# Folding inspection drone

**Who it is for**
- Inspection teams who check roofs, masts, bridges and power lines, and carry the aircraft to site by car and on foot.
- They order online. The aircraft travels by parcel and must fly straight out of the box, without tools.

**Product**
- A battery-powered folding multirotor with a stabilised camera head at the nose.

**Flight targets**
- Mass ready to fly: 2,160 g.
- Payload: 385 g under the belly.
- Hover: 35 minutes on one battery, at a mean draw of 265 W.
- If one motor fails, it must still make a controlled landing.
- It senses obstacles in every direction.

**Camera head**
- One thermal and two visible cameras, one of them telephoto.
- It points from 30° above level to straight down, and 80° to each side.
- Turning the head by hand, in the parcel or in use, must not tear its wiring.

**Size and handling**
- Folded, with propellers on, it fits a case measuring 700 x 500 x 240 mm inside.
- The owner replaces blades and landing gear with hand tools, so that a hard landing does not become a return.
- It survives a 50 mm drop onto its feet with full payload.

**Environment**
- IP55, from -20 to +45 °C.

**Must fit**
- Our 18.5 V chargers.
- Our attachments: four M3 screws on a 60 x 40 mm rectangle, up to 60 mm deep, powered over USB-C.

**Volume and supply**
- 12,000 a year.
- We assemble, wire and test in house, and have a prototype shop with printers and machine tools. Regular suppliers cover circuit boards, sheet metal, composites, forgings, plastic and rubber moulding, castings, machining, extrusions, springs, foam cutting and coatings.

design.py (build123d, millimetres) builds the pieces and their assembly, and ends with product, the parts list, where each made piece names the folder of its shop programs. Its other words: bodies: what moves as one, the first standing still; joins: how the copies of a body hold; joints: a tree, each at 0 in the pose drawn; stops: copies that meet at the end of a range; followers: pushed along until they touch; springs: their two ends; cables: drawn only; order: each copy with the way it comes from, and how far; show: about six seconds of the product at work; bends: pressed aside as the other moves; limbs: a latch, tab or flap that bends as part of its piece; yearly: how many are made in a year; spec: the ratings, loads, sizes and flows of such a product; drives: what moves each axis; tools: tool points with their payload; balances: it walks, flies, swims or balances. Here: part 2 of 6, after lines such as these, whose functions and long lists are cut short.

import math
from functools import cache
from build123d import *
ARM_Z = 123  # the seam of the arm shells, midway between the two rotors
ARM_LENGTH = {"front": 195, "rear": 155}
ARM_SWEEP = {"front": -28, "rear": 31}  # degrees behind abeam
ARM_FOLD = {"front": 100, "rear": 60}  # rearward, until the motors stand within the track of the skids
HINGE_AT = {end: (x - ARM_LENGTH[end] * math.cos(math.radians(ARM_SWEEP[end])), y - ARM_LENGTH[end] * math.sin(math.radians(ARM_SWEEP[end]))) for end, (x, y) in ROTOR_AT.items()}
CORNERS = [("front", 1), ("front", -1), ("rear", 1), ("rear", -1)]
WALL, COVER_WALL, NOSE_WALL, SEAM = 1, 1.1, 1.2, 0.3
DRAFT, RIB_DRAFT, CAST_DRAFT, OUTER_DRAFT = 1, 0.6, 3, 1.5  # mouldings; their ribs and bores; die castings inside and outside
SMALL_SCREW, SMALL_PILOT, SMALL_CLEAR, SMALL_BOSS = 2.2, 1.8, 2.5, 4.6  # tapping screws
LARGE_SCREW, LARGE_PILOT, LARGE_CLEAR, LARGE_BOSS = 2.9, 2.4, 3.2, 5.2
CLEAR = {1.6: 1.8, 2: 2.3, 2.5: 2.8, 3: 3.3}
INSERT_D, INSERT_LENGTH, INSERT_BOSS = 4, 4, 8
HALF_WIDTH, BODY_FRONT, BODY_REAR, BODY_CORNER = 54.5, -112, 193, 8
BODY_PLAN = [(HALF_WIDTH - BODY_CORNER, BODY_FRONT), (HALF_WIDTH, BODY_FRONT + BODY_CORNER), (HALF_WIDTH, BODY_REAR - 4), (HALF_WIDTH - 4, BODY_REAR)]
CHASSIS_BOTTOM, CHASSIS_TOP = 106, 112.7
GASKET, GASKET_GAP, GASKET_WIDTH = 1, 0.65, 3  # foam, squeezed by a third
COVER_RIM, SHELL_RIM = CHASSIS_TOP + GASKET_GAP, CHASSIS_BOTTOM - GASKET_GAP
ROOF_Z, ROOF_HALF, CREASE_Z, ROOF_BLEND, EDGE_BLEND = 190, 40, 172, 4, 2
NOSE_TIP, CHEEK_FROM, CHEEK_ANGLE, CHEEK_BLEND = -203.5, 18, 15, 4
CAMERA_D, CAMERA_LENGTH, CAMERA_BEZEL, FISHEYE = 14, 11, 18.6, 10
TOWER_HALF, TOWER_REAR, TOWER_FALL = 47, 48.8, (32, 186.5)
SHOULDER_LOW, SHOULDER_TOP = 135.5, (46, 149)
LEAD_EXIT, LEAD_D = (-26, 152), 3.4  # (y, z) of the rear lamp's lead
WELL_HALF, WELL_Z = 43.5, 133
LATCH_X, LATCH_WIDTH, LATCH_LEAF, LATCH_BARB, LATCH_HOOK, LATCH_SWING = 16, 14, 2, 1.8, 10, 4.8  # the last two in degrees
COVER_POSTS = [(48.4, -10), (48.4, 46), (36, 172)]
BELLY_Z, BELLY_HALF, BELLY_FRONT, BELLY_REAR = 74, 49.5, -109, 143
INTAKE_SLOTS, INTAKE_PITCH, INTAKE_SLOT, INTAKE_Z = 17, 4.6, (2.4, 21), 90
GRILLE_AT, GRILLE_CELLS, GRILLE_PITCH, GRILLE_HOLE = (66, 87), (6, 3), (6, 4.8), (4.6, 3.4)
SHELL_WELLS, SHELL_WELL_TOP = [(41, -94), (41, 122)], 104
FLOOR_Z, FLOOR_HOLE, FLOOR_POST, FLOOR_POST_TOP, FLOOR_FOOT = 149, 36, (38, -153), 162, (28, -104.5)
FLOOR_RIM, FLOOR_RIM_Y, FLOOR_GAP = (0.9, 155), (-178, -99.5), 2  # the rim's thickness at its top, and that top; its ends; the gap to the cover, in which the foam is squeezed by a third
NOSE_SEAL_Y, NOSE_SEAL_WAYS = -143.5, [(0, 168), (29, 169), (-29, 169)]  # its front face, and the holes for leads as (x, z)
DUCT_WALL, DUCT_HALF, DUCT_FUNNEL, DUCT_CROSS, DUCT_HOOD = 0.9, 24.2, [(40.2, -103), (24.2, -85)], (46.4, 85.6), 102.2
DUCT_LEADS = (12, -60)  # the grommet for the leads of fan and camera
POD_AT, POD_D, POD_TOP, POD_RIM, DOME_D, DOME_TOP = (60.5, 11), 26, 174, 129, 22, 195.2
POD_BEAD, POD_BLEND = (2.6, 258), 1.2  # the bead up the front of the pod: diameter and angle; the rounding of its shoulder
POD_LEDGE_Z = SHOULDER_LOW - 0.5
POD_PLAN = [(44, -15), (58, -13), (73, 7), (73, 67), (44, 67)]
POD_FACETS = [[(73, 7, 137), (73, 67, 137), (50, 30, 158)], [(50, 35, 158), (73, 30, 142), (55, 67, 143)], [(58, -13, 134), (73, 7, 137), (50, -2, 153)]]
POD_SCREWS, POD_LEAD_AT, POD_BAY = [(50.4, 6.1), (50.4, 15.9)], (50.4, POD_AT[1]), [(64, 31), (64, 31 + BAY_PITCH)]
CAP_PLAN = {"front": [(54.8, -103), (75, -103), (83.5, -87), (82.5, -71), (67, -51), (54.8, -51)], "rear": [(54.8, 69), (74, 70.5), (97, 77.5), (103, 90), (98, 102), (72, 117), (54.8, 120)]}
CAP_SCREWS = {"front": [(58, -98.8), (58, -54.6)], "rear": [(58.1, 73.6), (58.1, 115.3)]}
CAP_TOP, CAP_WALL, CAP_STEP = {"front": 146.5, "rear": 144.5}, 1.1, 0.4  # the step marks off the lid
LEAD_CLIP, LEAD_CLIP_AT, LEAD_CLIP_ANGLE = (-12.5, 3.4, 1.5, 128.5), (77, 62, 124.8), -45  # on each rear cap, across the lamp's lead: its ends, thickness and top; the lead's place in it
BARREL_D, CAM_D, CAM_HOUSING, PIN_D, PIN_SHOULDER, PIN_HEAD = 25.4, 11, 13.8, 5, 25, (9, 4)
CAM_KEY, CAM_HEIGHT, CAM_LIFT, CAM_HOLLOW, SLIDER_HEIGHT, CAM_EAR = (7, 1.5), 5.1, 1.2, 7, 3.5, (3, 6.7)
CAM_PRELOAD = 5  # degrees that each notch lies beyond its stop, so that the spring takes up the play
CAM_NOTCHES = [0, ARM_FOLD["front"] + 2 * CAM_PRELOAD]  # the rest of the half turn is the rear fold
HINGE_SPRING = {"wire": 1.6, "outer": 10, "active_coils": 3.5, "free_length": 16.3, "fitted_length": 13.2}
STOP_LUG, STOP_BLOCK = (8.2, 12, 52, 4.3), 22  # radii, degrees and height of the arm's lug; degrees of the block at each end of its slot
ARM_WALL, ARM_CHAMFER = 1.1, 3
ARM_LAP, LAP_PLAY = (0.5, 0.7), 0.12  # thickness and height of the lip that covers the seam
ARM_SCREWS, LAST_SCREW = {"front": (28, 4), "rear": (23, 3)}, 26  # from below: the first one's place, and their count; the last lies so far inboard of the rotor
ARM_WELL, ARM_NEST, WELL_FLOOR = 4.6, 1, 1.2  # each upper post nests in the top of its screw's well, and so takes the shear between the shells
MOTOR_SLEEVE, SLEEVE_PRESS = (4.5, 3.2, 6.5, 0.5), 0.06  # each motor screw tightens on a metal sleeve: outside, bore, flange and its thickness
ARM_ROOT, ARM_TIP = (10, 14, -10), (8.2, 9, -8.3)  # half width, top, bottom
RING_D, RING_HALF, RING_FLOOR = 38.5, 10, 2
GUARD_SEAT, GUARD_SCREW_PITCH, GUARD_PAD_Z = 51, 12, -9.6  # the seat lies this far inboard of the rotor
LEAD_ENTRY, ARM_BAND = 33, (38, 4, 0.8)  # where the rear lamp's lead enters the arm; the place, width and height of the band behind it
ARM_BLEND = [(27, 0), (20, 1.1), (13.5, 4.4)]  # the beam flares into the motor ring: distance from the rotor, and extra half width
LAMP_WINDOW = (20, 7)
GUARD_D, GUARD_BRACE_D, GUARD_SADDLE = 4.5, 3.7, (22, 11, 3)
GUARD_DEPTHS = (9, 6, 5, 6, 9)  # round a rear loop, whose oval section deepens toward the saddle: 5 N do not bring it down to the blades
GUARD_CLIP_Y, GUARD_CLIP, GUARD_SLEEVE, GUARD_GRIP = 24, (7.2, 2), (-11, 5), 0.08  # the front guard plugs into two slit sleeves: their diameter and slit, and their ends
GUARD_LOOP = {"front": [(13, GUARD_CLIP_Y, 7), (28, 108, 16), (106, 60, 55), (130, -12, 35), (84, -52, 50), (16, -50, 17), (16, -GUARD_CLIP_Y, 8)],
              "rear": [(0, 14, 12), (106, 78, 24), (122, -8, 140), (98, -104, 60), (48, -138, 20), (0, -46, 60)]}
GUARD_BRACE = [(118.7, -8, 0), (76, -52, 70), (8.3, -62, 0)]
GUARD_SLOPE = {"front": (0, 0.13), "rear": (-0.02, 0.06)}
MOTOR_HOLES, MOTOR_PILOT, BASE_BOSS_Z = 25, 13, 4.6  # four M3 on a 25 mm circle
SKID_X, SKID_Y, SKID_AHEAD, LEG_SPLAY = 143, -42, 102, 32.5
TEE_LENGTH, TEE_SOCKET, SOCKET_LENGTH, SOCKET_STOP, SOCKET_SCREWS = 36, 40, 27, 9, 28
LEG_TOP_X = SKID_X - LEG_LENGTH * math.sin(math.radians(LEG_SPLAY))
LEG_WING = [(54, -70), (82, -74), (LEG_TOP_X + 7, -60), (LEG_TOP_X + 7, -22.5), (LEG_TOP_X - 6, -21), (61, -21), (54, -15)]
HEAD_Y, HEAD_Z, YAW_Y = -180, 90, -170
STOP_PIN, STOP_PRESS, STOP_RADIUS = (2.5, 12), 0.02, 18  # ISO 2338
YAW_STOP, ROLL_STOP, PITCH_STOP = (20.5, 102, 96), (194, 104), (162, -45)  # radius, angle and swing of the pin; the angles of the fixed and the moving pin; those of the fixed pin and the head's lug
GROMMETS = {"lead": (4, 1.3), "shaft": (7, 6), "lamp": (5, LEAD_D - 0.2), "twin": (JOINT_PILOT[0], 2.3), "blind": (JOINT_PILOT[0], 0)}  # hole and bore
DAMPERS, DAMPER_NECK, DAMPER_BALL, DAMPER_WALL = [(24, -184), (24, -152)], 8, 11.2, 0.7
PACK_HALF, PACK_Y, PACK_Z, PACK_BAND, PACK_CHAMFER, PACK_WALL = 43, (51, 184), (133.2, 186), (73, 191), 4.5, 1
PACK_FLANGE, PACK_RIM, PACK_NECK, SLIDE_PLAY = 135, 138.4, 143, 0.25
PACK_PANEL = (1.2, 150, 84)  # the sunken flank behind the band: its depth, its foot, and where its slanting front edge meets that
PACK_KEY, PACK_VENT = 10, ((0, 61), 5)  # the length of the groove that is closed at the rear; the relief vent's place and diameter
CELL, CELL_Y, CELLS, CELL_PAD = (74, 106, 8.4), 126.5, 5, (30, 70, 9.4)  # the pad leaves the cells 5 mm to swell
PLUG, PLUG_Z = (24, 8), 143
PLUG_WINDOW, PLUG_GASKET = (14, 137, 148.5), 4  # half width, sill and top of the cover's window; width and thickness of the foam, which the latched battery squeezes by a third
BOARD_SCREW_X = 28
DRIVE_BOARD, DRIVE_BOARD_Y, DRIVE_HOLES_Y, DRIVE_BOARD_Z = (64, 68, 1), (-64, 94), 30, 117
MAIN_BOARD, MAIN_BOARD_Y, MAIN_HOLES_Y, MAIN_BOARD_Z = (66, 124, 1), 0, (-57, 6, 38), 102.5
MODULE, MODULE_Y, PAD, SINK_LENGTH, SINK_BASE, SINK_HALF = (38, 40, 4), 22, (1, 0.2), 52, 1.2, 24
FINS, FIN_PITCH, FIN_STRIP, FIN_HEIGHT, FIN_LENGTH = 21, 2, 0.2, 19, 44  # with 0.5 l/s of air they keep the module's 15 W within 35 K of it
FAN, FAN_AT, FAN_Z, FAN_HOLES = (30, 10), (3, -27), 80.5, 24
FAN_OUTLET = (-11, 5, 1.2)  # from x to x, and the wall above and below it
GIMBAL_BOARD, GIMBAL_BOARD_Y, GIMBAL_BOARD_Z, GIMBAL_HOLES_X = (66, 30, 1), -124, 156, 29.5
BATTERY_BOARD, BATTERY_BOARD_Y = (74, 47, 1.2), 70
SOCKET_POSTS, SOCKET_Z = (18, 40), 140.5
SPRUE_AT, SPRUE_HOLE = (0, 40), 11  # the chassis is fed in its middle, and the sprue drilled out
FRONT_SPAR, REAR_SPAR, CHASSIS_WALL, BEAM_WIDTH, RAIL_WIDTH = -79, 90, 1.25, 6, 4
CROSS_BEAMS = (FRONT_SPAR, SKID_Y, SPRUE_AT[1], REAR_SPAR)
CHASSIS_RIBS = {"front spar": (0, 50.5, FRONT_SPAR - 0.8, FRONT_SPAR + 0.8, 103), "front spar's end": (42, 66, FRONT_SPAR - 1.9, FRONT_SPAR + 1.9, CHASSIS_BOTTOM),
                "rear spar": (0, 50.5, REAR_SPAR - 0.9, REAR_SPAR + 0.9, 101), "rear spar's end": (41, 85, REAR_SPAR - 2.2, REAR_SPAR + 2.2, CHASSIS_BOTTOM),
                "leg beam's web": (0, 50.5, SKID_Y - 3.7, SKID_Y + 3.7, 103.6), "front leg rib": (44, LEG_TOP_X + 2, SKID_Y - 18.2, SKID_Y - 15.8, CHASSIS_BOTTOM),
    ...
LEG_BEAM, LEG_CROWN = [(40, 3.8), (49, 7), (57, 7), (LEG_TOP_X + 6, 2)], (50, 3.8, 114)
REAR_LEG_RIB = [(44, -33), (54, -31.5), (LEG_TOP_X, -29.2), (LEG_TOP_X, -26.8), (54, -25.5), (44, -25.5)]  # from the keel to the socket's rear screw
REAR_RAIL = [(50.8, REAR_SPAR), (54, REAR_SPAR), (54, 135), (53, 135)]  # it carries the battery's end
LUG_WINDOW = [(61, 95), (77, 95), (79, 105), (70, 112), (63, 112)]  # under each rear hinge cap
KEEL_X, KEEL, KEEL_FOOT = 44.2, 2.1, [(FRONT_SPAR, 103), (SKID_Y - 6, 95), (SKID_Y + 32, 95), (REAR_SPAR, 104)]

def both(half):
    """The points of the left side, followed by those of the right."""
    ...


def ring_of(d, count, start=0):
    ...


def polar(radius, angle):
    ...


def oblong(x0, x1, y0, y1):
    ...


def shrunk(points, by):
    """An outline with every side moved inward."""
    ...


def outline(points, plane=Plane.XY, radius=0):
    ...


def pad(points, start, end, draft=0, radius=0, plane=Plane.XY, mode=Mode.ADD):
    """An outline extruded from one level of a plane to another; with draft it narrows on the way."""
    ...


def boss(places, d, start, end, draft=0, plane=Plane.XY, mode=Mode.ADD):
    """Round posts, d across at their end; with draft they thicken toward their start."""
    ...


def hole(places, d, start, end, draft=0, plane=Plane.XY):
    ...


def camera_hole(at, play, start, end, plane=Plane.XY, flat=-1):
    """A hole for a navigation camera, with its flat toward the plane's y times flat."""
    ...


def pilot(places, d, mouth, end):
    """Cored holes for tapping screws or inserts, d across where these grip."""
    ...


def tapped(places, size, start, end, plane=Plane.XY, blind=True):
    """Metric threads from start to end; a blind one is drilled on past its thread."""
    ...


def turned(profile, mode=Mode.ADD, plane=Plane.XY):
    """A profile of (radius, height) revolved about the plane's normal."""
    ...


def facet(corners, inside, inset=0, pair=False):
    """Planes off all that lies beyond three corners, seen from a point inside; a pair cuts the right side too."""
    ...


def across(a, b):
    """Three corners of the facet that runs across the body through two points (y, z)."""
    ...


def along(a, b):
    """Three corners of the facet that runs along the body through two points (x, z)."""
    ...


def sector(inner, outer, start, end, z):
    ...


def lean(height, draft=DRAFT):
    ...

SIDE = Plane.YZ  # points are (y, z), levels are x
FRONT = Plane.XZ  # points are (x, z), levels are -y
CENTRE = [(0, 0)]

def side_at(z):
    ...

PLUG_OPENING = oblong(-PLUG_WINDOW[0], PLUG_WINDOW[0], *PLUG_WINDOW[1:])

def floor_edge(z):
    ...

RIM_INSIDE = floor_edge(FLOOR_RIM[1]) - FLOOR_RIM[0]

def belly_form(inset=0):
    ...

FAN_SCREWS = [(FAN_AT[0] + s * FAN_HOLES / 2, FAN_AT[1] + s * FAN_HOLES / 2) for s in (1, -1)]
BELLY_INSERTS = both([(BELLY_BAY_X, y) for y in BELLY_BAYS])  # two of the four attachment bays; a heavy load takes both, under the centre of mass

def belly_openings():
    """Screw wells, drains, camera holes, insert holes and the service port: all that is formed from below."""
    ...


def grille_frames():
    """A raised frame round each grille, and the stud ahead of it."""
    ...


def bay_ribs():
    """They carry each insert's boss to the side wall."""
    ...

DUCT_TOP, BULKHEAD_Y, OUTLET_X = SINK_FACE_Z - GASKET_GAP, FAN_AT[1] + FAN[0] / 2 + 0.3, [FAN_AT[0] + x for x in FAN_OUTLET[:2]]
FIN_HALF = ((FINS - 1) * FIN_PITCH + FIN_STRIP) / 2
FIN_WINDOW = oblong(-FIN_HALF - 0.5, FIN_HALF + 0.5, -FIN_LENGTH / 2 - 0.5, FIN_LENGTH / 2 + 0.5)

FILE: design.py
@cache
def duct_form(inset=0):
    """A hood behind the intake, a funnel, the run past fan and fins, and a cross way to both grilles. It runs on through the shell's walls."""
    (mouth, hood), front, foot = DUCT_FUNNEL[0], BODY_FRONT - 3, BELLY_Z - inset
    plan = both([(mouth, front), *DUCT_FUNNEL, *((x, y) for x, y in zip((DUCT_HALF, HALF_WIDTH + 3, HALF_WIDTH + 3), (DUCT_CROSS[0], *DUCT_CROSS)))])
    with BuildPart() as form:
        pad(shrunk(plan, inset), DUCT_TOP - inset, foot, -DRAFT)
        pad(shrunk(oblong(-mouth + 0.3, mouth - 0.3, front, hood), inset), DUCT_HOOD - inset, DUCT_TOP - inset - 1, -DRAFT)
    return form.part


def duct_baffles():
    """A bulkhead at the fan's outlet, and a rib at each side of the fins that turns the air into them."""
    floor, reach = BELLY_Z + WALL, DUCT_HALF - DUCT_WALL / 2
    with BuildPart() as baffles:
        pad(oblong(-reach, reach, BULKHEAD_Y - 0.15, BULKHEAD_Y + 0.95), DUCT_TOP - DUCT_WALL, floor, RIB_DRAFT)
        pad(oblong(*OUTLET_X, BULKHEAD_Y - 1, BULKHEAD_Y + 2), FAN_Z + FAN[1] - FAN_OUTLET[2], floor, -RIB_DRAFT, mode=Mode.SUBTRACT)
        for side in (1, -1):
            y = MODULE_Y - FIN_LENGTH / 2 + 2
            pad(oblong(side * (FIN_HALF + 0.6), side * reach, y - 0.55, y + 0.55), DUCT_TOP - DUCT_WALL, floor, RIB_DRAFT)
    return baffles.part


def make_air_duct(drilled=True):
    """It is bonded into the lower shell all round, and keeps the cooling air and its rain apart from the boards."""
    with BuildPart() as duct:
        add(duct_form())
        add(duct_form(DUCT_WALL), mode=Mode.SUBTRACT)
        add(duct_baffles())
        add(belly_form(WALL), mode=Mode.INTERSECT)
        pad(FIN_WINDOW, DUCT_TOP - DUCT_WALL, DUCT_TOP, plane=Plane((0, MODULE_Y, 0)), mode=Mode.SUBTRACT)
        if drilled:
            hole([DUCT_LEADS], GROMMETS["twin"][0], DUCT_TOP - DUCT_WALL, DUCT_TOP)
    return duct.part


def sink_gasket_outlines():
    return [shrunk(FIN_WINDOW, by) for by in (-GASKET_WIDTH, 0)]


SINK_GASKET_CORNERS = (3, 0.5)


def make_sink_gasket():
    outer, inner = sink_gasket_outlines()
    with BuildPart() as gasket:
        pad(outer, 0, GASKET, radius=SINK_GASKET_CORNERS[0])
        pad(inner, 0, GASKET, radius=SINK_GASKET_CORNERS[1], mode=Mode.SUBTRACT)
    return gasket.part


def make_lower_shell():
    floor = BELLY_Z + WALL
    with BuildPart() as shell:
        add(belly_form())
        add(grille_frames())
        add(belly_form(WALL), mode=Mode.SUBTRACT)
        add(bay_ribs())
        pad(oblong(OUTLET_X[0] + 0.2, OUTLET_X[1] - 0.2, BULKHEAD_Y - 0.1, BULKHEAD_Y + 0.9), floor, FAN_Z + FAN_OUTLET[2], RIB_DRAFT)
        split(bisect_by=Plane.XY.offset(SHELL_RIM), keep=Keep.BOTTOM)
        boss(both(SHELL_WELLS), 5.8 + 2 * 1.2, floor, SHELL_WELL_TOP, DRAFT)
        boss(BELLY_INSERTS, INSERT_BOSS, floor, BELLY_Z + INSERT_LENGTH + 2.7, DRAFT)
        boss(FAN_SCREWS, SMALL_BOSS, floor, FAN_Z, DRAFT)
        pilot(FAN_SCREWS, SMALL_PILOT, FAN_Z, BELLY_Z + 1)
        add(belly_openings(), mode=Mode.SUBTRACT)
        with Locations(FRONT.location * Pos(0, INTAKE_Z, -BELLY_FRONT)), GridLocations(INTAKE_PITCH, 0, INTAKE_SLOTS, 1):
            Box(*INTAKE_SLOT, 7, mode=Mode.SUBTRACT)
        for side in (1, -1):
            with Locations(SIDE.location * Pos(*GRILLE_AT, side * (BELLY_HALF + 2))), GridLocations(*GRILLE_PITCH, *GRILLE_CELLS):
                Box(*GRILLE_HOLE, 7, mode=Mode.SUBTRACT)
    return shell.part


GASKET_CORNERS = (2, 1)


def gasket_outlines():
    return [shrunk(both(BODY_PLAN), by) for by in (0.1, 0.1 + GASKET_WIDTH)]


def make_shell_gasket():
    outer, inner = gasket_outlines()
    with BuildPart() as gasket:
        pad(outer, 0, GASKET, radius=GASKET_CORNERS[0])
        pad(inner, 0, GASKET, radius=GASKET_CORNERS[1], mode=Mode.SUBTRACT)
    return gasket.part


PLUG_GASKET_PLAN, PLUG_GASKET_CORNERS = (shrunk(PLUG_OPENING, -PLUG_GASKET), PLUG_OPENING), (1, 0.5)


def make_plug_gasket():
    """A frame of foam round the cover's window for the plug. It also presses the battery against its latches."""
    with BuildPart() as gasket:
        for points, radius, mode in zip(PLUG_GASKET_PLAN, PLUG_GASKET_CORNERS, (Mode.ADD, Mode.SUBTRACT)):
            pad(points, 0, PLUG_GASKET, radius=radius, mode=mode)
    return gasket.part


GIMBAL_BOARD_SCREWS = both([(GIMBAL_HOLES_X, GIMBAL_BOARD_Y)])
FLOOR_HALF = floor_edge(FLOOR_Z + WALL)
FLOOR_PLAN = both([(CHEEK_FROM + 3, NOSE_TIP + 4.4), (FLOOR_HALF, NOSE_TIP + 12.4), (FLOOR_HALF, BODY_FRONT + BODY_CORNER), (HALF_WIDTH - BODY_CORNER, BODY_FRONT)])


@cache
def floor_form(inset=0):
    """The space behind the bulkhead and above the nose floor, as seen from below."""
    reach = 20
    with BuildPart() as form:
        plan = both([(HALF_WIDTH - BODY_CORNER, BODY_FRONT), (HALF_WIDTH - BODY_CORNER + reach, BODY_FRONT + reach), (HALF_WIDTH + reach, BODY_FRONT + 2 * reach)])
        pad(shrunk(plan, inset), COVER_RIM + inset, FLOOR_Z + inset, -DRAFT)
        pad(oblong(-90, 90, NOSE_TIP - reach, BODY_FRONT + 2 * reach), FLOOR_Z + inset, ROOF_Z)
    return form.part


def floor_rims():
    """A wall along each edge of the floor and down behind each corner of the bulkhead, parallel to the cover's skirt."""
    top, foot = FLOOR_RIM[1], RIM_INSIDE - lean(FLOOR_RIM[1] - COVER_RIM, RIB_DRAFT)
    with BuildPart() as rims:
        pad([(foot, COVER_RIM), (floor_edge(COVER_RIM), COVER_RIM), (floor_edge(top), top), (RIM_INSIDE, top)], -FLOOR_RIM_Y[0], -FLOOR_RIM_Y[1], plane=FRONT)
        facet(across((FLOOR_RIM_Y[1], top), (FLOOR_RIM_Y[1] + lean(top - COVER_RIM), COVER_RIM)), (0, YAW_Y, top), 0.5)
        mirror(about=Plane.YZ)
        add(floor_form(), mode=Mode.INTERSECT)
    return rims.part


def make_nose_floor():
    top = FLOOR_Z + WALL
    with BuildPart() as floor:
        pad([*FLOOR_PLAN[:3], (FLOOR_FOOT[0] + 14, FLOOR_FOOT[1] + 4), (-FLOOR_FOOT[0] - 14, FLOOR_FOOT[1] + 4), *FLOOR_PLAN[-3:]], top, COVER_RIM, -DRAFT)
        add(floor_form(), mode=Mode.INTERSECT)
        add(floor_form(WALL), mode=Mode.SUBTRACT)
        for x in (-40, -12, 12, 40):
            loft([outline(oblong(x - 0.9, x + 0.9, BODY_FRONT + 0.7, BODY_FRONT + 10), Plane.XY.offset(COVER_RIM + WALL)), outline(oblong(x - 0.5, x + 0.5, BODY_FRONT, BODY_FRONT + 2), Plane.XY.offset(FLOOR_Z))], ruled=True)
        add(floor_rims())
        for side in (1, -1):
            # ribs from the posts out to the front dampers
            x, (post_x, post_y), front = DAMPERS[0][0] + DAMPER_BALL / 2 + 0.7, FLOOR_POST, DAMPERS[0][1] - DAMPER_BALL / 2 - 2
            pad(oblong(side * x, side * (x + 1.1), front, NOSE_SEAL_Y - 0.2), top, top + 8, RIB_DRAFT)
            pad(oblong(side * (x + 0.5), side * (RIM_INSIDE + 0.5), post_y - 0.55, post_y + 0.55), top, top + 4.8, RIB_DRAFT)
        pad(oblong(-x - 0.5, x + 0.5, front + 0.2, front + 1.3), top, top + 5, RIB_DRAFT)
        boss(both([FLOOR_FOOT]), 6, COVER_RIM, CHASSIS_TOP)
        boss(both([FLOOR_POST]), 6.3 + 2 * 1.2, top, FLOOR_POST_TOP, DRAFT)
        boss(GIMBAL_BOARD_SCREWS, SMALL_BOSS, top, GIMBAL_BOARD_Z, DRAFT)
        pilot(GIMBAL_BOARD_SCREWS, SMALL_PILOT, GIMBAL_BOARD_Z, FLOOR_Z + 1)
        add(floor_openings(), mode=Mode.SUBTRACT)
    return floor.part


@cache
def floor_openings():
    with BuildPart() as openings:
        boss(both([FLOOR_POST]), 6.3, FLOOR_Z, FLOOR_POST_TOP - WALL, DRAFT)
        boss(both([FLOOR_POST]), LARGE_CLEAR, FLOOR_POST_TOP - WALL, FLOOR_POST_TOP)
        boss([(0, YAW_Y)], FLOOR_HOLE, FLOOR_Z, FLOOR_Z + WALL)
        radius, angle, swing = YAW_STOP
        reach = swing + math.degrees(STOP_PIN[0] / 2 / radius)
        extrude(Pos(0, YAW_Y) * sector(FLOOR_HOLE / 2 - 1, radius + 3, angle - reach, angle + reach, FLOOR_Z), WALL, dir=(0, 0, 1))
        boss(both(DAMPERS), DAMPER_NECK, FLOOR_Z, FLOOR_Z + WALL)
        boss(both([FLOOR_FOOT]), CLEAR[2.5], CHASSIS_TOP, COVER_RIM + WALL)
    return openings.part


@cache
def pod_form(inset=0):
    with BuildPart() as form:
        pad(shrunk(POD_PLAN, inset - lean(1 + inset)), POD_RIM - 1 - inset, POD_TOP, DRAFT)
        for corners in POD_FACETS:
            facet(corners, (50, 20, POD_RIM), inset)
        boss([POD_AT], POD_D - 2 * inset, POD_RIM - 1 - inset, POD_TOP - inset, DRAFT)
        if not inset:
            fillet(form.edges().sort_by(Axis.Z)[-1], POD_BLEND)
    return form.part


@cache
def pod_seat():
    """The cover's flank, which the side pod is trimmed to."""
    gap = SEAM / 2
    with BuildPart() as seat:
        pad([(0, 0), (side_at(0) + gap, 0), (side_at(SHOULDER_LOW) + gap, SHOULDER_LOW), (TOWER_HALF - 0.3, SHOULDER_TOP[1] - 0.7), (TOWER_HALF - 1, ROOF_Z + 20), (0, ROOF_Z + 20)], -150, 100, plane=FRONT)
        pad(oblong(0, 200, -100, 150), 0, POD_RIM)
    return seat.part


def make_side_pod(side=1):
    with BuildPart() as pod:
        add(pod_form())
        boss([POD_AT], DOME_D - 2 * WALL - 0.1, POD_TOP, POD_TOP + 2.5)
        x, y = polar(POD_D / 2 + 0.4, POD_BEAD[1])
        boss([(POD_AT[0] + x, POD_AT[1] + y)], POD_BEAD[0], POD_RIM, POD_TOP - 1, DRAFT)
        add(pod_form(WALL), mode=Mode.SUBTRACT)
        add(pod_seat(), mode=Mode.SUBTRACT)
        add(pod_posts())
        pilot(POD_SCREWS, SMALL_PILOT, POD_LEDGE_Z, POD_LEDGE_Z + 12)
        hole([POD_AT], CAMERA_D + 0.2, POD_TOP - WALL, POD_TOP + 3)
        if side < 0:
            mirror(about=Plane.YZ, mode=Mode.REPLACE)
    return pod.part


@cache
def pod_posts():
    """The posts for the pod's screws and, cored up to the wall, those of a side attachment bay."""
    with BuildPart() as cores:
        boss(POD_BAY, INSERT_D - 2 * lean(POD_TOP - POD_RIM, RIB_DRAFT), POD_RIM, POD_TOP, RIB_DRAFT)
        add(pod_form(WALL), mode=Mode.INTERSECT)
    with BuildPart() as posts:
        boss(POD_SCREWS, SMALL_BOSS - 0.5, POD_TOP, POD_LEDGE_Z, RIB_DRAFT)
        boss(POD_BAY, INSERT_BOSS - 0.5, POD_TOP, POD_RIM, RIB_DRAFT)
        add(pod_form(WALL / 2), mode=Mode.INTERSECT)
        add(cores.part, mode=Mode.SUBTRACT)
    return posts.part


def make_left_side_pod():
    return make_side_pod(1)


def make_right_side_pod():
    return make_side_pod(-1)


def make_pod_dome():
    """A turret, which holds its camera's lens in the open above the roof."""
    height = DOME_TOP - POD_TOP
    with BuildPart() as dome:
        boss(CENTRE, DOME_D - 2 * lean(height), 0, height, DRAFT)
        fillet(dome.edges().sort_by(Axis.Z)[-1], 1.2)
        turned([(0, 0), (DOME_D / 2 - WALL, 0), (DOME_D / 2 - WALL, 2.5), (DOME_D / 2 - WALL - lean(height), height - WALL - 0.3), (DOME_D / 2 - WALL - 0.7, height - WALL), (0, height - WALL)], Mode.SUBTRACT)
        add(camera_hole((0, 0), 0.1, height - WALL, height), mode=Mode.SUBTRACT)
    return dome.part


def flipped(points, side):
    return [(side * x, y) for x, y in points]


def heading(end, side):
    """The way an open arm points, in degrees from +x."""
    return ARM_SWEEP[end] if side > 0 else 180 - ARM_SWEEP[end]


def hinge_place(end, side, z):
    x, y = HINGE_AT[end]
    return Location((side * x, y, z), (0, 0, heading(end, side)))


def cam_clock(end, side):
    """The fixed cam's turn against the open arm, so that the right span between its notches is used."""
    first, second = CAM_NOTCHES if end == "front" else (CAM_NOTCHES[1], 180)
    return -first - CAM_PRELOAD if side > 0 else CAM_PRELOAD - second


LUG_ROOT = HALF_WIDTH - CHASSIS_WALL
LUG_PLAN = {"front": [(LUG_ROOT, -103), *CAP_PLAN["front"][1:3], *LEG_WING[1:-1], (LUG_ROOT, LEG_WING[-1][1])], "rear": [(LUG_ROOT, 68.8), *CAP_PLAN["rear"][1:-1], (LUG_ROOT, 120.4)]}
LEG_SCREWS = both([(LEG_TOP_X, SKID_Y + s * SOCKET_SCREWS / 2) for s in (1, -1)])
DRIVE_SCREWS = both([(BOARD_SCREW_X, y + s * DRIVE_HOLES_Y) for y in DRIVE_BOARD_Y for s in (1, -1)])
MAIN_SCREWS = both([(BOARD_SCREW_X, MAIN_BOARD_Y + y) for y in MAIN_HOLES_Y])
HINGES = both(list(HINGE_AT.values()))
DECK_Z, HINGE_BOSS_Z, STOP_FLOOR_Z = CHASSIS_TOP - CHASSIS_WALL, 103, ARM_Z + ARM_ROOT[2] - STOP_LUG[3]
RIB_ROOT_Z = DECK_Z + 0.1
# tapped holes: places, size, mouth, end of the thread, blind
CHASSIS_THREADS = [(HINGES, 4, CHASSIS_TOP - CAM_KEY[1], HINGE_BOSS_Z, False), (LEG_SCREWS, 3, CHASSIS_BOTTOM, CHASSIS_TOP, False), (both(SHELL_WELLS), 2.5, SHELL_WELL_TOP, CHASSIS_TOP, False),
                   (both([FLOOR_FOOT]), 2.5, CHASSIS_TOP, CHASSIS_BOTTOM + 1, False), (DRIVE_SCREWS, 2, DRIVE_BOARD_Z, DECK_Z, False), (MAIN_SCREWS, 2, MAIN_BOARD_Z, MAIN_BOARD_Z + 6.4, True),
                   (both([SOCKET_POSTS]), 2.5, SOCKET_Z, SOCKET_Z - 6.5, True)]
CHASSIS_HOLES = both([*COVER_POSTS, *CAP_SCREWS["front"], *CAP_SCREWS["rear"]])


@cache
def chassis_windows():
    """The bays between rails and cross beams. Screws stand on tabs, and in the front bay on two stringers."""
    half, rail, keel, reach = BEAM_WIDTH / 2, HALF_WIDTH - RAIL_WIDTH, KEEL_X - KEEL / 2 - 0.3, HALF_WIDTH + 3
    front, *ends, rear = (y + s * (LEG_CROWN[1] + 0.8 if y == SKID_Y else half) for y in CROSS_BEAMS for s in (-1, 1))
    bays = [oblong(-BOARD_SCREW_X + half, BOARD_SCREW_X - half, BODY_FRONT + RAIL_WIDTH, front), *(oblong(s * (BOARD_SCREW_X + half), s * rail, BODY_FRONT + BODY_CORNER - 2, front) for s in (1, -1)),
            *(oblong(-keel, keel, y0, y1) for y0, y1 in zip(ends[::2], ends[1::2])), oblong(-rail, rail, rear, BODY_REAR - RAIL_WIDTH)]
    with BuildPart() as windows:
        for bay in bays:
            pad(bay, DECK_Z, CHASSIS_TOP, CAST_DRAFT, radius=3)
        for x, y in DRIVE_SCREWS + MAIN_SCREWS:
            beam = min(CROSS_BEAMS, key=lambda beam_y: abs(beam_y - y))
            tab = oblong(x - half, x + half, min(y - half, beam), max(y + half, beam)) if abs(beam - y) < 10 else oblong(x - math.copysign(half, x), math.copysign(reach, x), y - half, y + half)
            if y > FRONT_SPAR:
                pad(tab, CHASSIS_TOP, DECK_Z, CAST_DRAFT, radius=2.5, mode=Mode.SUBTRACT)
        for x, y in both([*COVER_POSTS, *SHELL_WELLS]):
            pad(oblong(x - math.copysign(4.5, x), math.copysign(reach, x), y - 4.5, y + 4.5), CHASSIS_TOP, DECK_Z, CAST_DRAFT, radius=3, mode=Mode.SUBTRACT)
        for x, y in both([SOCKET_POSTS]):
            pad(oblong(x - 1.2, x + 1.2, y, REAR_SPAR), CHASSIS_TOP, DECK_Z, CAST_DRAFT, mode=Mode.SUBTRACT)
        for side in (1, -1):
            pad(flipped(LUG_WINDOW, side), DECK_Z, CHASSIS_TOP, CAST_DRAFT, radius=3)
    return windows.part

def lug_sweep(end, side):
    """The angles, from the open arm, between which its stop lug runs."""
    first, last = sorted((0, side * ARM_FOLD[end]))
    return first - STOP_LUG[2] / 2, last + STOP_LUG[2] / 2


@cache
def stop_slots():
    """An arc slot outboard of each hinge, open below so that it drains."""
    inner, outer, _, height = STOP_LUG
    with BuildPart() as slots:
        for end, side in CORNERS:
            extrude(hinge_place(end, side, STOP_FLOOR_Z + height) * sector(inner - 0.4, outer + 0.4, *lug_sweep(end, side), 0), height, dir=(0, 0, -1), taper=CAST_DRAFT)
    return slots.part


CAM_KEY_PLAN = oblong(-CAM_D / 2 + 1, CAM_D / 2 - 1, -CAM_KEY[0] / 2, CAM_KEY[0] / 2)


@cache
def cam_sockets():
    """The pockets that key the fixed cams."""
    with BuildPart() as sockets:
        for end, side in CORNERS:
            pad(shrunk(CAM_KEY_PLAN, -0.1), -CAM_KEY[1], 0, -CAST_DRAFT, radius=1, plane=Plane(hinge_place(end, side, CHASSIS_TOP) * Rot(0, 0, cam_clock(end, side))))
    return sockets.part


def keels():
    low = min(z for _, z in KEEL_FOOT)
    with BuildPart() as keel:
        pad(oblong(KEEL_X - KEEL / 2, KEEL_X + KEEL / 2, KEEL_FOOT[0][0], KEEL_FOOT[-1][0]), RIB_ROOT_Z, low, OUTER_DRAFT)
        for a, b in (KEEL_FOOT[:2], KEEL_FOOT[2:]):
            facet(across(a, b), (0, SKID_Y, DECK_Z))
        mirror(about=Plane.YZ)
    return keel.part


@cache
def chassis_casting():
    with BuildPart() as chassis:
        pad(both(BODY_PLAN), CHASSIS_TOP, CHASSIS_BOTTOM, OUTER_DRAFT)
        for end, side in CORNERS:
            pad(flipped(LUG_PLAN[end], side), CHASSIS_TOP, CHASSIS_BOTTOM, OUTER_DRAFT)
        # cored from below, leaving the rail and the lugs' rims
        pad(shrunk(both(BODY_PLAN), CHASSIS_WALL), CHASSIS_BOTTOM, DECK_Z, CAST_DRAFT, radius=1.5, mode=Mode.SUBTRACT)
        for end, side in CORNERS:
            pad(flipped(shrunk(LUG_PLAN[end], CHASSIS_WALL), side), CHASSIS_BOTTOM, DECK_Z, CAST_DRAFT, mode=Mode.SUBTRACT)
        for x0, x1, y0, y1, foot in CHASSIS_RIBS.values():
            for start, end in ((x0, x1), (-x1, -x0)) if x0 else ((-x1, x1),):
                pad(oblong(start, end, y0, y1), RIB_ROOT_Z, foot, CAST_DRAFT if foot == CHASSIS_BOTTOM else OUTER_DRAFT)
        add(keels())
        reach, half, top = LEG_CROWN
        pad(oblong(-reach, reach, SKID_Y - half, SKID_Y + half), CHASSIS_TOP, top, CAST_DRAFT)
        for side in (1, -1):
            for rib in ([*((x, SKID_Y - half) for x, half in LEG_BEAM), *((x, SKID_Y + half) for x, half in reversed(LEG_BEAM))], REAR_LEG_RIB, REAR_RAIL):
                pad(flipped(rib, side), RIB_ROOT_Z, CHASSIS_BOTTOM, CAST_DRAFT)
        for end, side in CORNERS:
            first, last = lug_sweep(end, side)
            for start in (first - STOP_BLOCK, last - 2):
                extrude(hinge_place(end, side, RIB_ROOT_Z) * sector(CAM_D / 2, STOP_LUG[1] + 1.6, start, start + STOP_BLOCK + 2, 0), RIB_ROOT_Z - STOP_FLOOR_Z, dir=(0, 0, -1), taper=CAST_DRAFT)
        boss(HINGES, CAM_D + 3.2, CHASSIS_TOP, CHASSIS_TOP - 3.4, CAST_DRAFT)
        boss(HINGES, 8, DECK_Z, HINGE_BOSS_Z, CAST_DRAFT)
        boss(LEG_SCREWS, 6.4, DECK_Z, CHASSIS_BOTTOM, CAST_DRAFT)
        boss(both(SHELL_WELLS), 5.4, DECK_Z, SHELL_WELL_TOP, CAST_DRAFT)
        boss(both([FLOOR_FOOT]), 5.4, DECK_Z, CHASSIS_BOTTOM + 1, CAST_DRAFT)
        boss(MAIN_SCREWS, 4.6, DECK_Z, MAIN_BOARD_Z, CAST_DRAFT)
        boss(DRIVE_SCREWS, 4.8, CHASSIS_TOP, DRIVE_BOARD_Z, CAST_DRAFT)
        boss(both([SOCKET_POSTS]), 5.2, CHASSIS_TOP, SOCKET_Z, OUTER_DRAFT)
        add(chassis_windows(), mode=Mode.SUBTRACT)
        boss([SPRUE_AT], SPRUE_HOLE + 3.6, CHASSIS_TOP, CHASSIS_BOTTOM, CAST_DRAFT)
        hole([SPRUE_AT], SPRUE_HOLE + 0.6, CHASSIS_BOTTOM, DECK_Z, CAST_DRAFT)
        add(cam_sockets(), mode=Mode.SUBTRACT)
        add(stop_slots(), mode=Mode.SUBTRACT)
    return chassis.part


def make_chassis():
    with BuildPart() as chassis:
        add(chassis_casting())
        for places, size, start, end, blind in CHASSIS_THREADS:
            tapped(places, size, start, end, blind=blind)
        hole(CHASSIS_HOLES, LARGE_CLEAR, DECK_Z, CHASSIS_TOP)
        hole([SPRUE_AT], SPRUE_HOLE, DECK_Z, CHASSIS_TOP)
    return chassis.part


# ---- Battery
@cache
def pack_form(inset=0):
    with BuildPart() as form:
        for rear, top in ((PACK_Y[1], PACK_Z[1]), PACK_BAND):
            add(pack_block(rear, top, inset))
        add(pack_panels(inset), mode=Mode.SUBTRACT)
    return form.part


def pack_block(rear, top, inset):
    """A length of the battery's case, with chamfered upper edges."""
    inside, half = (0, PACK_Y[0] + 10, 150), PACK_HALF - lean(top - PACK_RIM)
    with BuildPart() as block:
        pad(shrunk(oblong(-PACK_HALF, PACK_HALF, PACK_Y[0], rear), inset - lean(1 + inset)), PACK_RIM - 1 - inset, top - inset, DRAFT, radius=3.5 - inset)
        facet(along((half - PACK_CHAMFER, top), (half, top - PACK_CHAMFER)), inside, inset, pair=True)
        facet(across((PACK_Y[0] + PACK_CHAMFER, top), (PACK_Y[0], top - PACK_CHAMFER)), inside, inset)
        facet(across((rear - PACK_CHAMFER, top), (rear, top - PACK_CHAMFER + 1)), inside, inset)
        fillet(block.edges().group_by(Axis.Z)[-1], ROOF_BLEND - inset)
    return block.part


def pack_panels(inset):
    """The flanks are sunken behind the band, which widens toward its foot."""
    depth, foot, front = PACK_PANEL
    with BuildPart() as panels:
        pad(shrunk(oblong(PACK_HALF - lean(foot - PACK_RIM) - depth, PACK_HALF + 5, PACK_BAND[0] - 3, PACK_Y[1] + 5), -inset), foot - inset, PACK_BAND[1] + 1, -DRAFT)
        facet(across((front, foot), (PACK_BAND[0] + 0.5, PACK_Z[1] - PACK_CHAMFER)), (0, PACK_Y[1], PACK_Z[1]), -inset)
        mirror(about=Plane.YZ)
    return panels.part


def plug_notch(start, end):
    with BuildPart() as notch:
        pad(oblong(-PLUG[0] / 2 - 0.1, PLUG[0] / 2 + 0.1, PACK_Y[0] - 1, PACK_Y[0] + 3.5), start, end, -DRAFT)
    return notch.part


def make_battery_case():
    with BuildPart() as case:
        add(pack_form())
        add(pack_form(PACK_WALL), mode=Mode.SUBTRACT)
        split(bisect_by=Plane.XY.offset(PACK_RIM), keep=Keep.TOP)
        add(plug_notch(PLUG_Z + PLUG[1] / 2, PACK_RIM - 1), mode=Mode.SUBTRACT)
    return case.part


PACK_FLOOR = PACK_Z[0] + PACK_WALL
BOARD_GUIDES = [oblong(s * (BATTERY_BOARD[0] / 2 - 2), s * (PACK_HALF - 1.6), y, y + 1.1) for s in (1, -1) for y in (BATTERY_BOARD_Y - BATTERY_BOARD[2] - 1.2, BATTERY_BOARD_Y + 0.1)]


def make_battery_base():
    plan = oblong(-PACK_HALF, PACK_HALF, *PACK_Y)
    with BuildPart() as base:
        pad(oblong(SLIDE_PLAY - WELL_HALF, WELL_HALF - SLIDE_PLAY, *PACK_Y), PACK_Z[0], PACK_FLANGE, radius=3.5)
        facet(across((PACK_Y[1], PACK_Z[0]), (PACK_Y[1] - lean(LATCH_BARB, LATCH_HOOK), PACK_FLANGE)), (0, CELL_Y, PACK_FLANGE))
        for side in (1, -1):
            # the flange's front corners slope to go under the rails; the groove's rear end is closed, so that the battery goes in one way only
            pad([(PACK_Y[0] - 1, PACK_Z[0] + 0.5), (PACK_Y[0] + 10, PACK_FLANGE), (PACK_Y[0] - 1, PACK_FLANGE)], side * (PACK_HALF - PACK_WALL + 0.1), side * (PACK_HALF + 1), plane=SIDE, mode=Mode.SUBTRACT)
            pad(oblong(side * (PACK_HALF - 2), side * PACK_HALF, PACK_Y[1] - 4 - PACK_KEY, PACK_Y[1] - 4), PACK_FLANGE, PACK_RIM, DRAFT)
        land = PLUG_WINDOW[0] + PLUG_GASKET + 1  # a face for the plug's gasket, flush with the case
        pad(oblong(-land, land, PACK_Y[0], PACK_Y[0] + 1.5), PACK_FLANGE, PACK_RIM)
        pad(oblong(-land, land, PACK_Y[0] - 1, PACK_Y[0]), PACK_Z[0], PACK_RIM, -RIB_DRAFT, mode=Mode.SUBTRACT)
        pad(shrunk(plan, PACK_WALL - lean(PACK_RIM - PACK_FLANGE)), PACK_FLANGE, PACK_NECK, DRAFT, radius=2.25)
        pad(shrunk(plan, 2 * PACK_WALL + 0.2), PACK_FLOOR, PACK_NECK, -DRAFT, radius=1, mode=Mode.SUBTRACT)
        for guide in BOARD_GUIDES:
            pad(guide, PACK_FLOOR, PACK_NECK, RIB_DRAFT)
        add(plug_notch(PLUG_Z - PLUG[1] / 2, PACK_NECK + 1), mode=Mode.SUBTRACT)
        hole([PACK_VENT[0]], PACK_VENT[1], PACK_Z[0], PACK_FLOOR)
    return base.part


# ================================================================ Arms and hinges
def arm_size(end, x):
    """Half width, top and bottom of the tapering beam."""
    share = (x - BARREL_D / 2) / (ARM_LENGTH[end] - RING_D / 2 - BARREL_D / 2)
    return [root + (tip - root) * share for root, tip in zip(ARM_ROOT, ARM_TIP)]


def arm_section(end, x, side, inset, wider=0):
    """Half of the arm's chamfered section, above (1) or below (-1) the seam."""
    half, top, bottom = arm_size(end, x)
    half, high = half + wider, top if side > 0 else -bottom
    points = both([(half + lean(3, 2), -3), (half - lean(high - ARM_CHAMFER, 2), high - ARM_CHAMFER), (half - ARM_CHAMFER, high)])
    return outline([(y, side * z) for y, z in shrunk(points, inset)], SIDE.offset(x))


@cache
def arm_form(end, side, inset=0):
    """Hinge barrel, tapering beam and motor ring. It runs a little past the seam."""
    length, barrel = ARM_LENGTH[end], ARM_ROOT[1 if side > 0 else 2]
    floor = inset and RING_FLOOR
    with BuildPart() as form:
        loft([arm_section(end, x, side, inset) for x in (BARREL_D / 2, length - ARM_BLEND[0][0])], ruled=True)
        loft([arm_section(end, length - back, side, inset, wider) for back, wider in ARM_BLEND])
        extrude(arm_section(end, BARREL_D / 2, side, inset), BARREL_D / 2, dir=(-1, 0, 0))
        boss(CENTRE, BARREL_D - 2 * inset - 2 * lean(abs(barrel)), -side, barrel - side * inset, DRAFT)
        boss([(length, 0)], RING_D - 2 * inset - 2 * lean(RING_HALF), -side, side * (RING_HALF - floor), DRAFT)
        if not inset:
            chamfer(form.edges().filter_by(GeomType.CIRCLE).filter_by(lambda e: abs(e.radius - RING_D / 2) < 1 and side * e.center().Z > RING_HALF - 0.1), 0.6)
    return form.part


GUARD_HOLES = [(s * GUARD_SCREW_PITCH / 2, 0) for s in (1, -1)]


def guard_screws(end):
    return [(ARM_LENGTH[end] - GUARD_SEAT + x, y) for x, y in GUARD_HOLES]


def arm_screws(end):
    (first, count), last = ARM_SCREWS[end], ARM_LENGTH[end] - LAST_SCREW
    return [(first + k * (last - first) / (count - 1), 0) for k in range(count)]


def motor_screws(end):
    return [(ARM_LENGTH[end] + x, y) for x, y in ring_of(MOTOR_HOLES, 4, 45)]


@cache
def arm_lap(end, play=0):
    """The inner part of the wall above the seam: the lower shell's tongue, and with play the rebate for it in the upper one."""
    thickness, height = ARM_LAP
    with BuildPart() as lap:
        for inset, mode in ((ARM_WALL - thickness - play, Mode.ADD), (ARM_WALL + 2 * play - 0.02, Mode.SUBTRACT)):
            extrude(section(arm_form(end, 1, inset), Plane.XY, mode=Mode.PRIVATE), height + play, dir=(0, 0, 1), mode=mode)
        add(arm_notches(end, 1), mode=Mode.SUBTRACT)
    return lap.part


@cache
def arm_notches(end, side):
    """Openings at the seam: the harness's slot round the tail, and the lamp's window."""
    length = ARM_LENGTH[end]
    with BuildPart() as notches:
        extrude(sector(CAM_HOUSING / 2 + 1, BARREL_D / 2 + 1, 112, 248, 0), 3, dir=(0, 0, side))
        pad(oblong(length + 12, length + RING_D, -LAMP_WINDOW[0] / 2 - 0.1, LAMP_WINDOW[0] / 2 + 0.1), 0, side * LAMP_WINDOW[1] / 2, CAST_DRAFT)
    return notches.part


@cache
def arm_openings(end, side):
    """Holes that are formed from outside the shell."""
    length = ARM_LENGTH[end]
    ring = (side * RING_HALF, side * (RING_HALF - RING_FLOOR))
    with BuildPart() as openings:
        boss([(length, 0)], MOTOR_PILOT + 0.1, *ring)
        boss(motor_screws(end), MOTOR_SLEEVE[0] - SLEEVE_PRESS, *ring)
        boss([(length - MOTOR_HOLES / 2, 0)], 5, *ring)
        pad(oblong(length - MOTOR_HOLES / 2, length, -1.5, 1.5), *ring)  # the lead's plug passes the pilot hole, and the lead is laid across
        if side < 0:
            boss(guard_screws(end), SMALL_PILOT, ARM_ROOT[2], GUARD_PAD_Z + 7.2)
            boss(arm_screws(end), ARM_WELL, ARM_ROOT[2], -ARM_NEST - WELL_FLOOR, RIB_DRAFT)
        else:
            boss(CENTRE, BUSH[0] - 0.08, ARM_ROOT[1], SPRING_SEAT_Z)
            if end == "rear":
                boss([(LEAD_ENTRY, 0)], GROMMETS["lamp"][0], ARM_ROOT[1], ARM_ROOT[1] - 2.6)
    return openings.part


def sleeve_seats(end, side):
    floor = RING_HALF - RING_FLOOR
    with BuildPart() as seats:
        boss(motor_screws(end), MOTOR_SLEEVE[2] + 0.3, side * floor, side * (floor + MOTOR_SLEEVE[3]), CAST_DRAFT)
    return seats.part


def arm_posts(end, side, d, tip):
    """A post for each screw, from the shell's skin to the seam."""
    with BuildPart() as posts:
        for x, y in arm_screws(end):
            boss([(x, y)], d, arm_size(end, x)[1 if side > 0 else 2] - side * ARM_WALL / 2, tip, RIB_DRAFT)
    return posts.part


def arm_shell(end, side):
    """A plain half shell, with the housing of the hinge's cams and seats for the flanges of the motor's sleeves."""
    barrel = ARM_ROOT[1 if side > 0 else 2]
    with BuildPart() as shell:
        add(arm_form(end, side))
        if end == "rear":
            x, width, height = ARM_BAND
            loft([arm_section(end, x + share * width / 2, side, inset) for share, inset in ((-1, 0.1), (-0.5, -height), (0.5, -height), (1, 0.1))], ruled=True)
        add(arm_form(end, side, ARM_WALL), mode=Mode.SUBTRACT)
        split(bisect_by=Plane.XY, keep=Keep.TOP if side > 0 else Keep.BOTTOM)
        add(arm_notches(end, side), mode=Mode.SUBTRACT)
        boss(CENTRE, CAM_HOUSING, barrel - side * ARM_WALL, 0, RIB_DRAFT)
        add(sleeve_seats(end, side), mode=Mode.SUBTRACT)
    return shell.part


def make_upper_arm(end):
    with BuildPart() as arm:
        add(arm_shell(end, 1))
        hole(CENTRE, CAM_D, 0, SPRING_SEAT_Z, RIB_DRAFT)
        add(arm_lap(end, LAP_PLAY), mode=Mode.SUBTRACT)
        add(arm_posts(end, 1, SMALL_BOSS, -ARM_NEST))
        for x, y in arm_screws(end):
            pilot([(x, y)], SMALL_PILOT, -ARM_NEST, arm_size(end, x)[1] - 2 * ARM_WALL)
        add(arm_openings(end, 1), mode=Mode.SUBTRACT)
    return arm.part


def make_lower_arm(end):
    inner, outer, width, height = STOP_LUG
    seat = ARM_LENGTH[end] - GUARD_SEAT
    with BuildPart() as arm:
        add(arm_shell(end, -1))
        add(arm_lap(end))
        hole(CENTRE, CAM_D + 0.1, 0, ARM_ROOT[2], RIB_DRAFT)
        pad(oblong(-CAM_HOUSING / 2 - 0.6, CAM_HOUSING / 2 + 0.6, -CAM_EAR[0] / 2 - 0.1, CAM_EAR[0] / 2 + 0.1), -6.5, 0, -RIB_DRAFT, mode=Mode.SUBTRACT)
        extrude(sector(inner, outer, -width / 2, width / 2, ARM_ROOT[2]), height, dir=(0, 0, -1), taper=CAST_DRAFT)
        pad(oblong(seat - GUARD_SADDLE[0] / 2, seat + GUARD_SADDLE[0] / 2, -4.5, 4.5), GUARD_PAD_Z + 1.6, GUARD_PAD_Z, radius=2)
        boss(guard_screws(end), SMALL_BOSS, GUARD_PAD_Z + 1, GUARD_PAD_Z + 8.2, DRAFT)
        add(arm_posts(end, -1, ARM_WELL + 2, 0))
        hole(arm_screws(end), SMALL_BOSS + 0.1, 0, -ARM_NEST, DRAFT)
        hole(arm_screws(end), SMALL_CLEAR, -ARM_NEST, -ARM_NEST - WELL_FLOOR)
        add(arm_openings(end, -1), mode=Mode.SUBTRACT)
    return arm.part


def make_front_arm_top():
    return make_upper_arm("front")


def make_front_arm_bottom():
    return make_lower_arm("front")


def make_rear_arm_top():
    return make_upper_arm("rear")


def make_rear_arm_bottom():
    return make_lower_arm("rear")


def make_lamp_lens():
    """A curved window with a flange behind the ring's wall and a socket for the lamp; the ring's axis is at the origin."""
    width, height = LAMP_WINDOW
    inner = RING_D / 2 - ARM_WALL - 0.2
    with BuildPart() as lens:
        Cylinder(RING_D / 2 + 0.2, height)
        pad(oblong(0, RING_D, -width / 2 + 0.15, width / 2 - 0.15), -height, height, mode=Mode.INTERSECT)
        add(lens_flange(inner))
        Cylinder(inner - 1, 2 * height, mode=Mode.SUBTRACT)
        boss(CENTRE, 5.2, inner, LAMP_X + 1, DRAFT, plane=SIDE)
        hole(CENTRE, 3.05, LAMP_X + 1, LAMP_X + 5.4, plane=SIDE)
    return lens.part


def lens_flange(radius):
    width, height = LAMP_WINDOW
    with BuildPart() as flange:
        Cylinder(radius, height + 2.4)
        pad(oblong(0, RING_D, -width / 2 - 1, width / 2 + 1), -height, height, mode=Mode.INTERSECT)
    return flange.part


LAMP_X = 12
BUSH = (7, 10, 0.7, 2)  # outside, flange, its thickness, length
PIN_SEAT_Z = ARM_Z + ARM_ROOT[1] + BUSH[2] + 0.1
CAP_LIP_Z = ARM_Z + ARM_ROOT[1] + 0.4
CAM_RIDE = CAM_D / 2 * math.sin(math.radians(CAM_PRELOAD))  # at a stop, the sliding cam still stands this far up its ramp
CAM_FACE_Z = CHASSIS_TOP + CAM_HEIGHT + CAM_RIDE
SPRING_SEAT_Z = CAM_FACE_Z + SLIDER_HEIGHT + HINGE_SPRING["fitted_length"] - ARM_Z


@cache
def cap_room(end):
    """The inside of a hinge cap, with the window that the arm swings in."""
    place, half = Plane(hinge_place(end, 1, 0)), ARM_ROOT[0] + 0.3
    fold = math.radians(ARM_FOLD[end])
    swing = [(0, -half), (60, -half), (70 * math.cos(fold / 2), 70 * math.sin(fold / 2)), *((r * math.cos(fold) - half * math.sin(fold), r * math.sin(fold) + half * math.cos(fold)) for r in (60, 0))]
    with BuildPart() as room:
        pad(shrunk(CAP_PLAN[end], CAP_WALL), CHASSIS_TOP, CAP_LIP_Z - CAP_WALL, RIB_DRAFT, radius=0.8)
        pad(shrunk(CAP_PLAN[end], CAP_WALL + CAP_STEP), CHASSIS_TOP, CAP_TOP[end] - CAP_WALL, RIB_DRAFT, radius=0.8)
        pad(swing, CAP_LIP_Z, CHASSIS_TOP, -RIB_DRAFT, plane=place)
        boss([HINGE_AT[end]], BARREL_D + 0.8, CHASSIS_TOP, CAP_LIP_Z, RIB_DRAFT)
        x, y = HINGE_AT[end]
        pad(oblong(50, 60, y - 11, y + 10), CHASSIS_TOP, CAP_LIP_Z, DRAFT)
        if end == "rear":  # the clevis is open toward the front
            pad(oblong(x - 13, x + 20, y - 21, y), CAP_LIP_Z, CHASSIS_TOP, -DRAFT)
    return room.part


def cap_posts(end):
    """A screw post fills each inner corner."""
    top, r = CAP_TOP[end] - CAP_WALL + 0.05, LARGE_BOSS / 2 + 0.1
    with BuildPart() as posts:
        for (x, y), way in zip(CAP_SCREWS[end], (-1, 1)):
            pad(oblong(x - 9, x + r, y - way * r, y + way * 9), CHASSIS_TOP, top, -RIB_DRAFT, radius=r)
        pad(shrunk(CAP_PLAN[end], CAP_WALL / 2), CHASSIS_TOP, top, RIB_DRAFT, radius=1.7, mode=Mode.INTERSECT)
    return posts.part


def lead_clip():
    """A fin with a fork, into which the lamp's lead is pressed."""
    (root, tip, thickness, top), (x, y, z), grip = LEAD_CLIP, LEAD_CLIP_AT, LEAD_D / 2 - 0.04
    plane = Plane(Location((x, y, 0), (0, 0, LEAD_CLIP_ANGLE)))
    with BuildPart() as clip:
        pad(oblong(root, tip, -thickness / 2, thickness / 2), CHASSIS_TOP, top, RIB_DRAFT, plane=plane)
        pad(oblong(-grip, grip, -thickness, thickness), z - LEAD_D / 2, top, -RIB_DRAFT, plane=plane, mode=Mode.SUBTRACT)
    return clip.part


def make_hinge_cap(end, side):
    top = CAP_TOP[end]
    with BuildPart() as cap:
        pad(shrunk(CAP_PLAN[end], CAP_STEP), CHASSIS_TOP, top, RIB_DRAFT, radius=2.4 - CAP_STEP)
        chamfer(cap.edges().group_by(Axis.Z)[-1], 1.1)
        pad(CAP_PLAN[end], CHASSIS_TOP, CAP_LIP_Z, RIB_DRAFT, radius=2.4)
        if end == "rear":
            add(lead_clip())
        add(cap_room(end), mode=Mode.SUBTRACT)
        add(cap_posts(end))
        pilot(CAP_SCREWS[end], LARGE_PILOT, CHASSIS_TOP, CHASSIS_TOP + 22)
        boss([HINGE_AT[end]], PIN_HEAD[0] + 4, top - CAP_WALL, PIN_SEAT_Z + 0.3, DRAFT)
        hole([HINGE_AT[end]], PIN_HEAD[0] + 0.1, PIN_SEAT_Z, PIN_SEAT_Z + PIN_HEAD[1] + 0.3)
        if end == "front":
            hole([HINGE_AT[end]], 6, PIN_SEAT_Z, top)
        if side < 0:
            mirror(about=Plane.YZ, mode=Mode.REPLACE)
    return cap.part


def make_front_left_hinge_cap():
    return make_hinge_cap("front", 1)


def make_front_right_hinge_cap():
    return make_hinge_cap("front", -1)


def make_rear_left_hinge_cap():
    return make_hinge_cap("rear", 1)


def make_rear_right_hinge_cap():
    return make_hinge_cap("rear", -1)


def cam_ridge(angle, z, mode):
    """A V-shaped ridge across the cam's face."""
    flat = 0.3
    plane = Plane(Rot(0, 0, angle) * SIDE.location)
    pad([(-flat, z - CAM_LIFT), (flat, z - CAM_LIFT), (flat + CAM_LIFT, z), (-flat - CAM_LIFT, z)], -CAM_D, CAM_D, plane=plane, mode=mode)


def make_fixed_cam():
    with BuildPart() as cam:
        boss(CENTRE, CAM_D, 0, CAM_HEIGHT)
        pad(CAM_KEY_PLAN, 0, -CAM_KEY[1], radius=1.6)
        for angle in CAM_NOTCHES:
            cam_ridge(angle, CAM_HEIGHT, Mode.SUBTRACT)
        hole(CENTRE, CAM_HOLLOW, CAM_HEIGHT, CAM_HEIGHT - CAM_LIFT - 0.5)
        hole(CENTRE, PIN_D + 0.1, CAM_HEIGHT, PIN_SEAT_Z - PIN_SHOULDER - CHASSIS_TOP)
        hole(CENTRE, 4.2, CAM_HEIGHT, -CAM_KEY[1])
    return cam.part


def make_sliding_cam():
    with BuildPart() as cam:
        cam_ridge(0, 0, Mode.ADD)
        hole(CENTRE, CAM_HOLLOW + 0.2, -CAM_LIFT, 0)
        boss(CENTRE, CAM_D - 0.1, -CAM_LIFT, 0, mode=Mode.INTERSECT)
        boss(CENTRE, CAM_D - 0.1, 0, SLIDER_HEIGHT)
        pad(oblong(-CAM_EAR[1], CAM_EAR[1], -CAM_EAR[0] / 2, CAM_EAR[0] / 2), 0, SLIDER_HEIGHT, radius=0.5)
        hole(CENTRE, PIN_D + 0.1, 0, SLIDER_HEIGHT)
    return cam.part


def make_hinge_spring():
    with BuildPart() as spring:
        boss(CENTRE, HINGE_SPRING["outer"], 0, HINGE_SPRING["fitted_length"])
        hole(CENTRE, HINGE_SPRING["outer"] - 2 * HINGE_SPRING["wire"], 0, HINGE_SPRING["fitted_length"])
    return spring.part


# ---- Guards, built from their seat under the arm
GUARD_DROP = 3.6  # the loop's middle under the seat


def guard_plane(end):
    rise_x, rise_y = GUARD_SLOPE[end]
    return Plane((0, 0, -GUARD_DROP), x_dir=(1, 0, rise_x), z_dir=(-rise_x, -rise_y, 1))


def guard_rod(corners, d, plane, depths=()):
    """A round rod along straights and arcs; with depths, an oval one that changes from one to the next."""
    points = [Vector(x, y) for x, y, _ in corners]
    with BuildLine() as path:
        start = points[0]
        for before, corner, after, (_, _, radius) in zip(points, points[1:], points[2:], corners[1:]):
            into, out = (corner - before).normalized(), (after - corner).normalized()
            reach = radius * math.tan(math.radians(into.get_angle(out)) / 2)
            Line(start, corner - into * reach)
            start = corner + out * reach
            TangentArc(corner - into * reach, start, tangent=into)
        Line(start, points[-1])
    spine = plane.location * path.wire()
    sections = []
    for k, depth in enumerate(depths or [d]):
        along_it = k / max(len(depths) - 1, 1)
        with BuildSketch(Plane(spine @ along_it, x_dir=plane.z_dir, z_dir=spine % along_it)) as section:
            Ellipse(depth / 2, d / 2) if depths else Circle(d / 2)
        sections.append(section.sketch)
    return sweep(sections, spine, multisection=bool(depths))


def guard_saddle(depth=GUARD_D):
    length, width, floor = GUARD_SADDLE
    pad(oblong(-length / 2, length / 2, -width / 2, width / 2), -floor, 0, 2, radius=2)
    pad(oblong(-2.6, 2.6, -width / 2, width / 2), -floor, -GUARD_DROP - depth / 2 - 0.6, 2)
    hole(GUARD_HOLES, SMALL_CLEAR, 0, -floor)


def make_guard(end, side):
    with BuildPart() as guard:
        guard_rod([(0, 2, 0), *GUARD_LOOP[end], (0, -2, 0)], GUARD_D, guard_plane(end), GUARD_DEPTHS)
        guard_rod(GUARD_BRACE, GUARD_BRACE_D, guard_plane(end))
        pad(oblong(-GUARD_D, GUARD_D, -GUARD_SADDLE[1] / 2, GUARD_SADDLE[1] / 2), 0, ARM_CHAMFER, -45, mode=Mode.SUBTRACT)  # room for the arm
        guard_saddle(GUARD_DEPTHS[0])
        if side < 0:
            mirror(about=Plane.XZ, mode=Mode.REPLACE)
    return guard.part


GUARD_CLIPS = [(point.Y, point.Z) for point in (guard_plane("front").from_local_coords((0, s * GUARD_CLIP_Y, 0)) for s in (1, -1))]
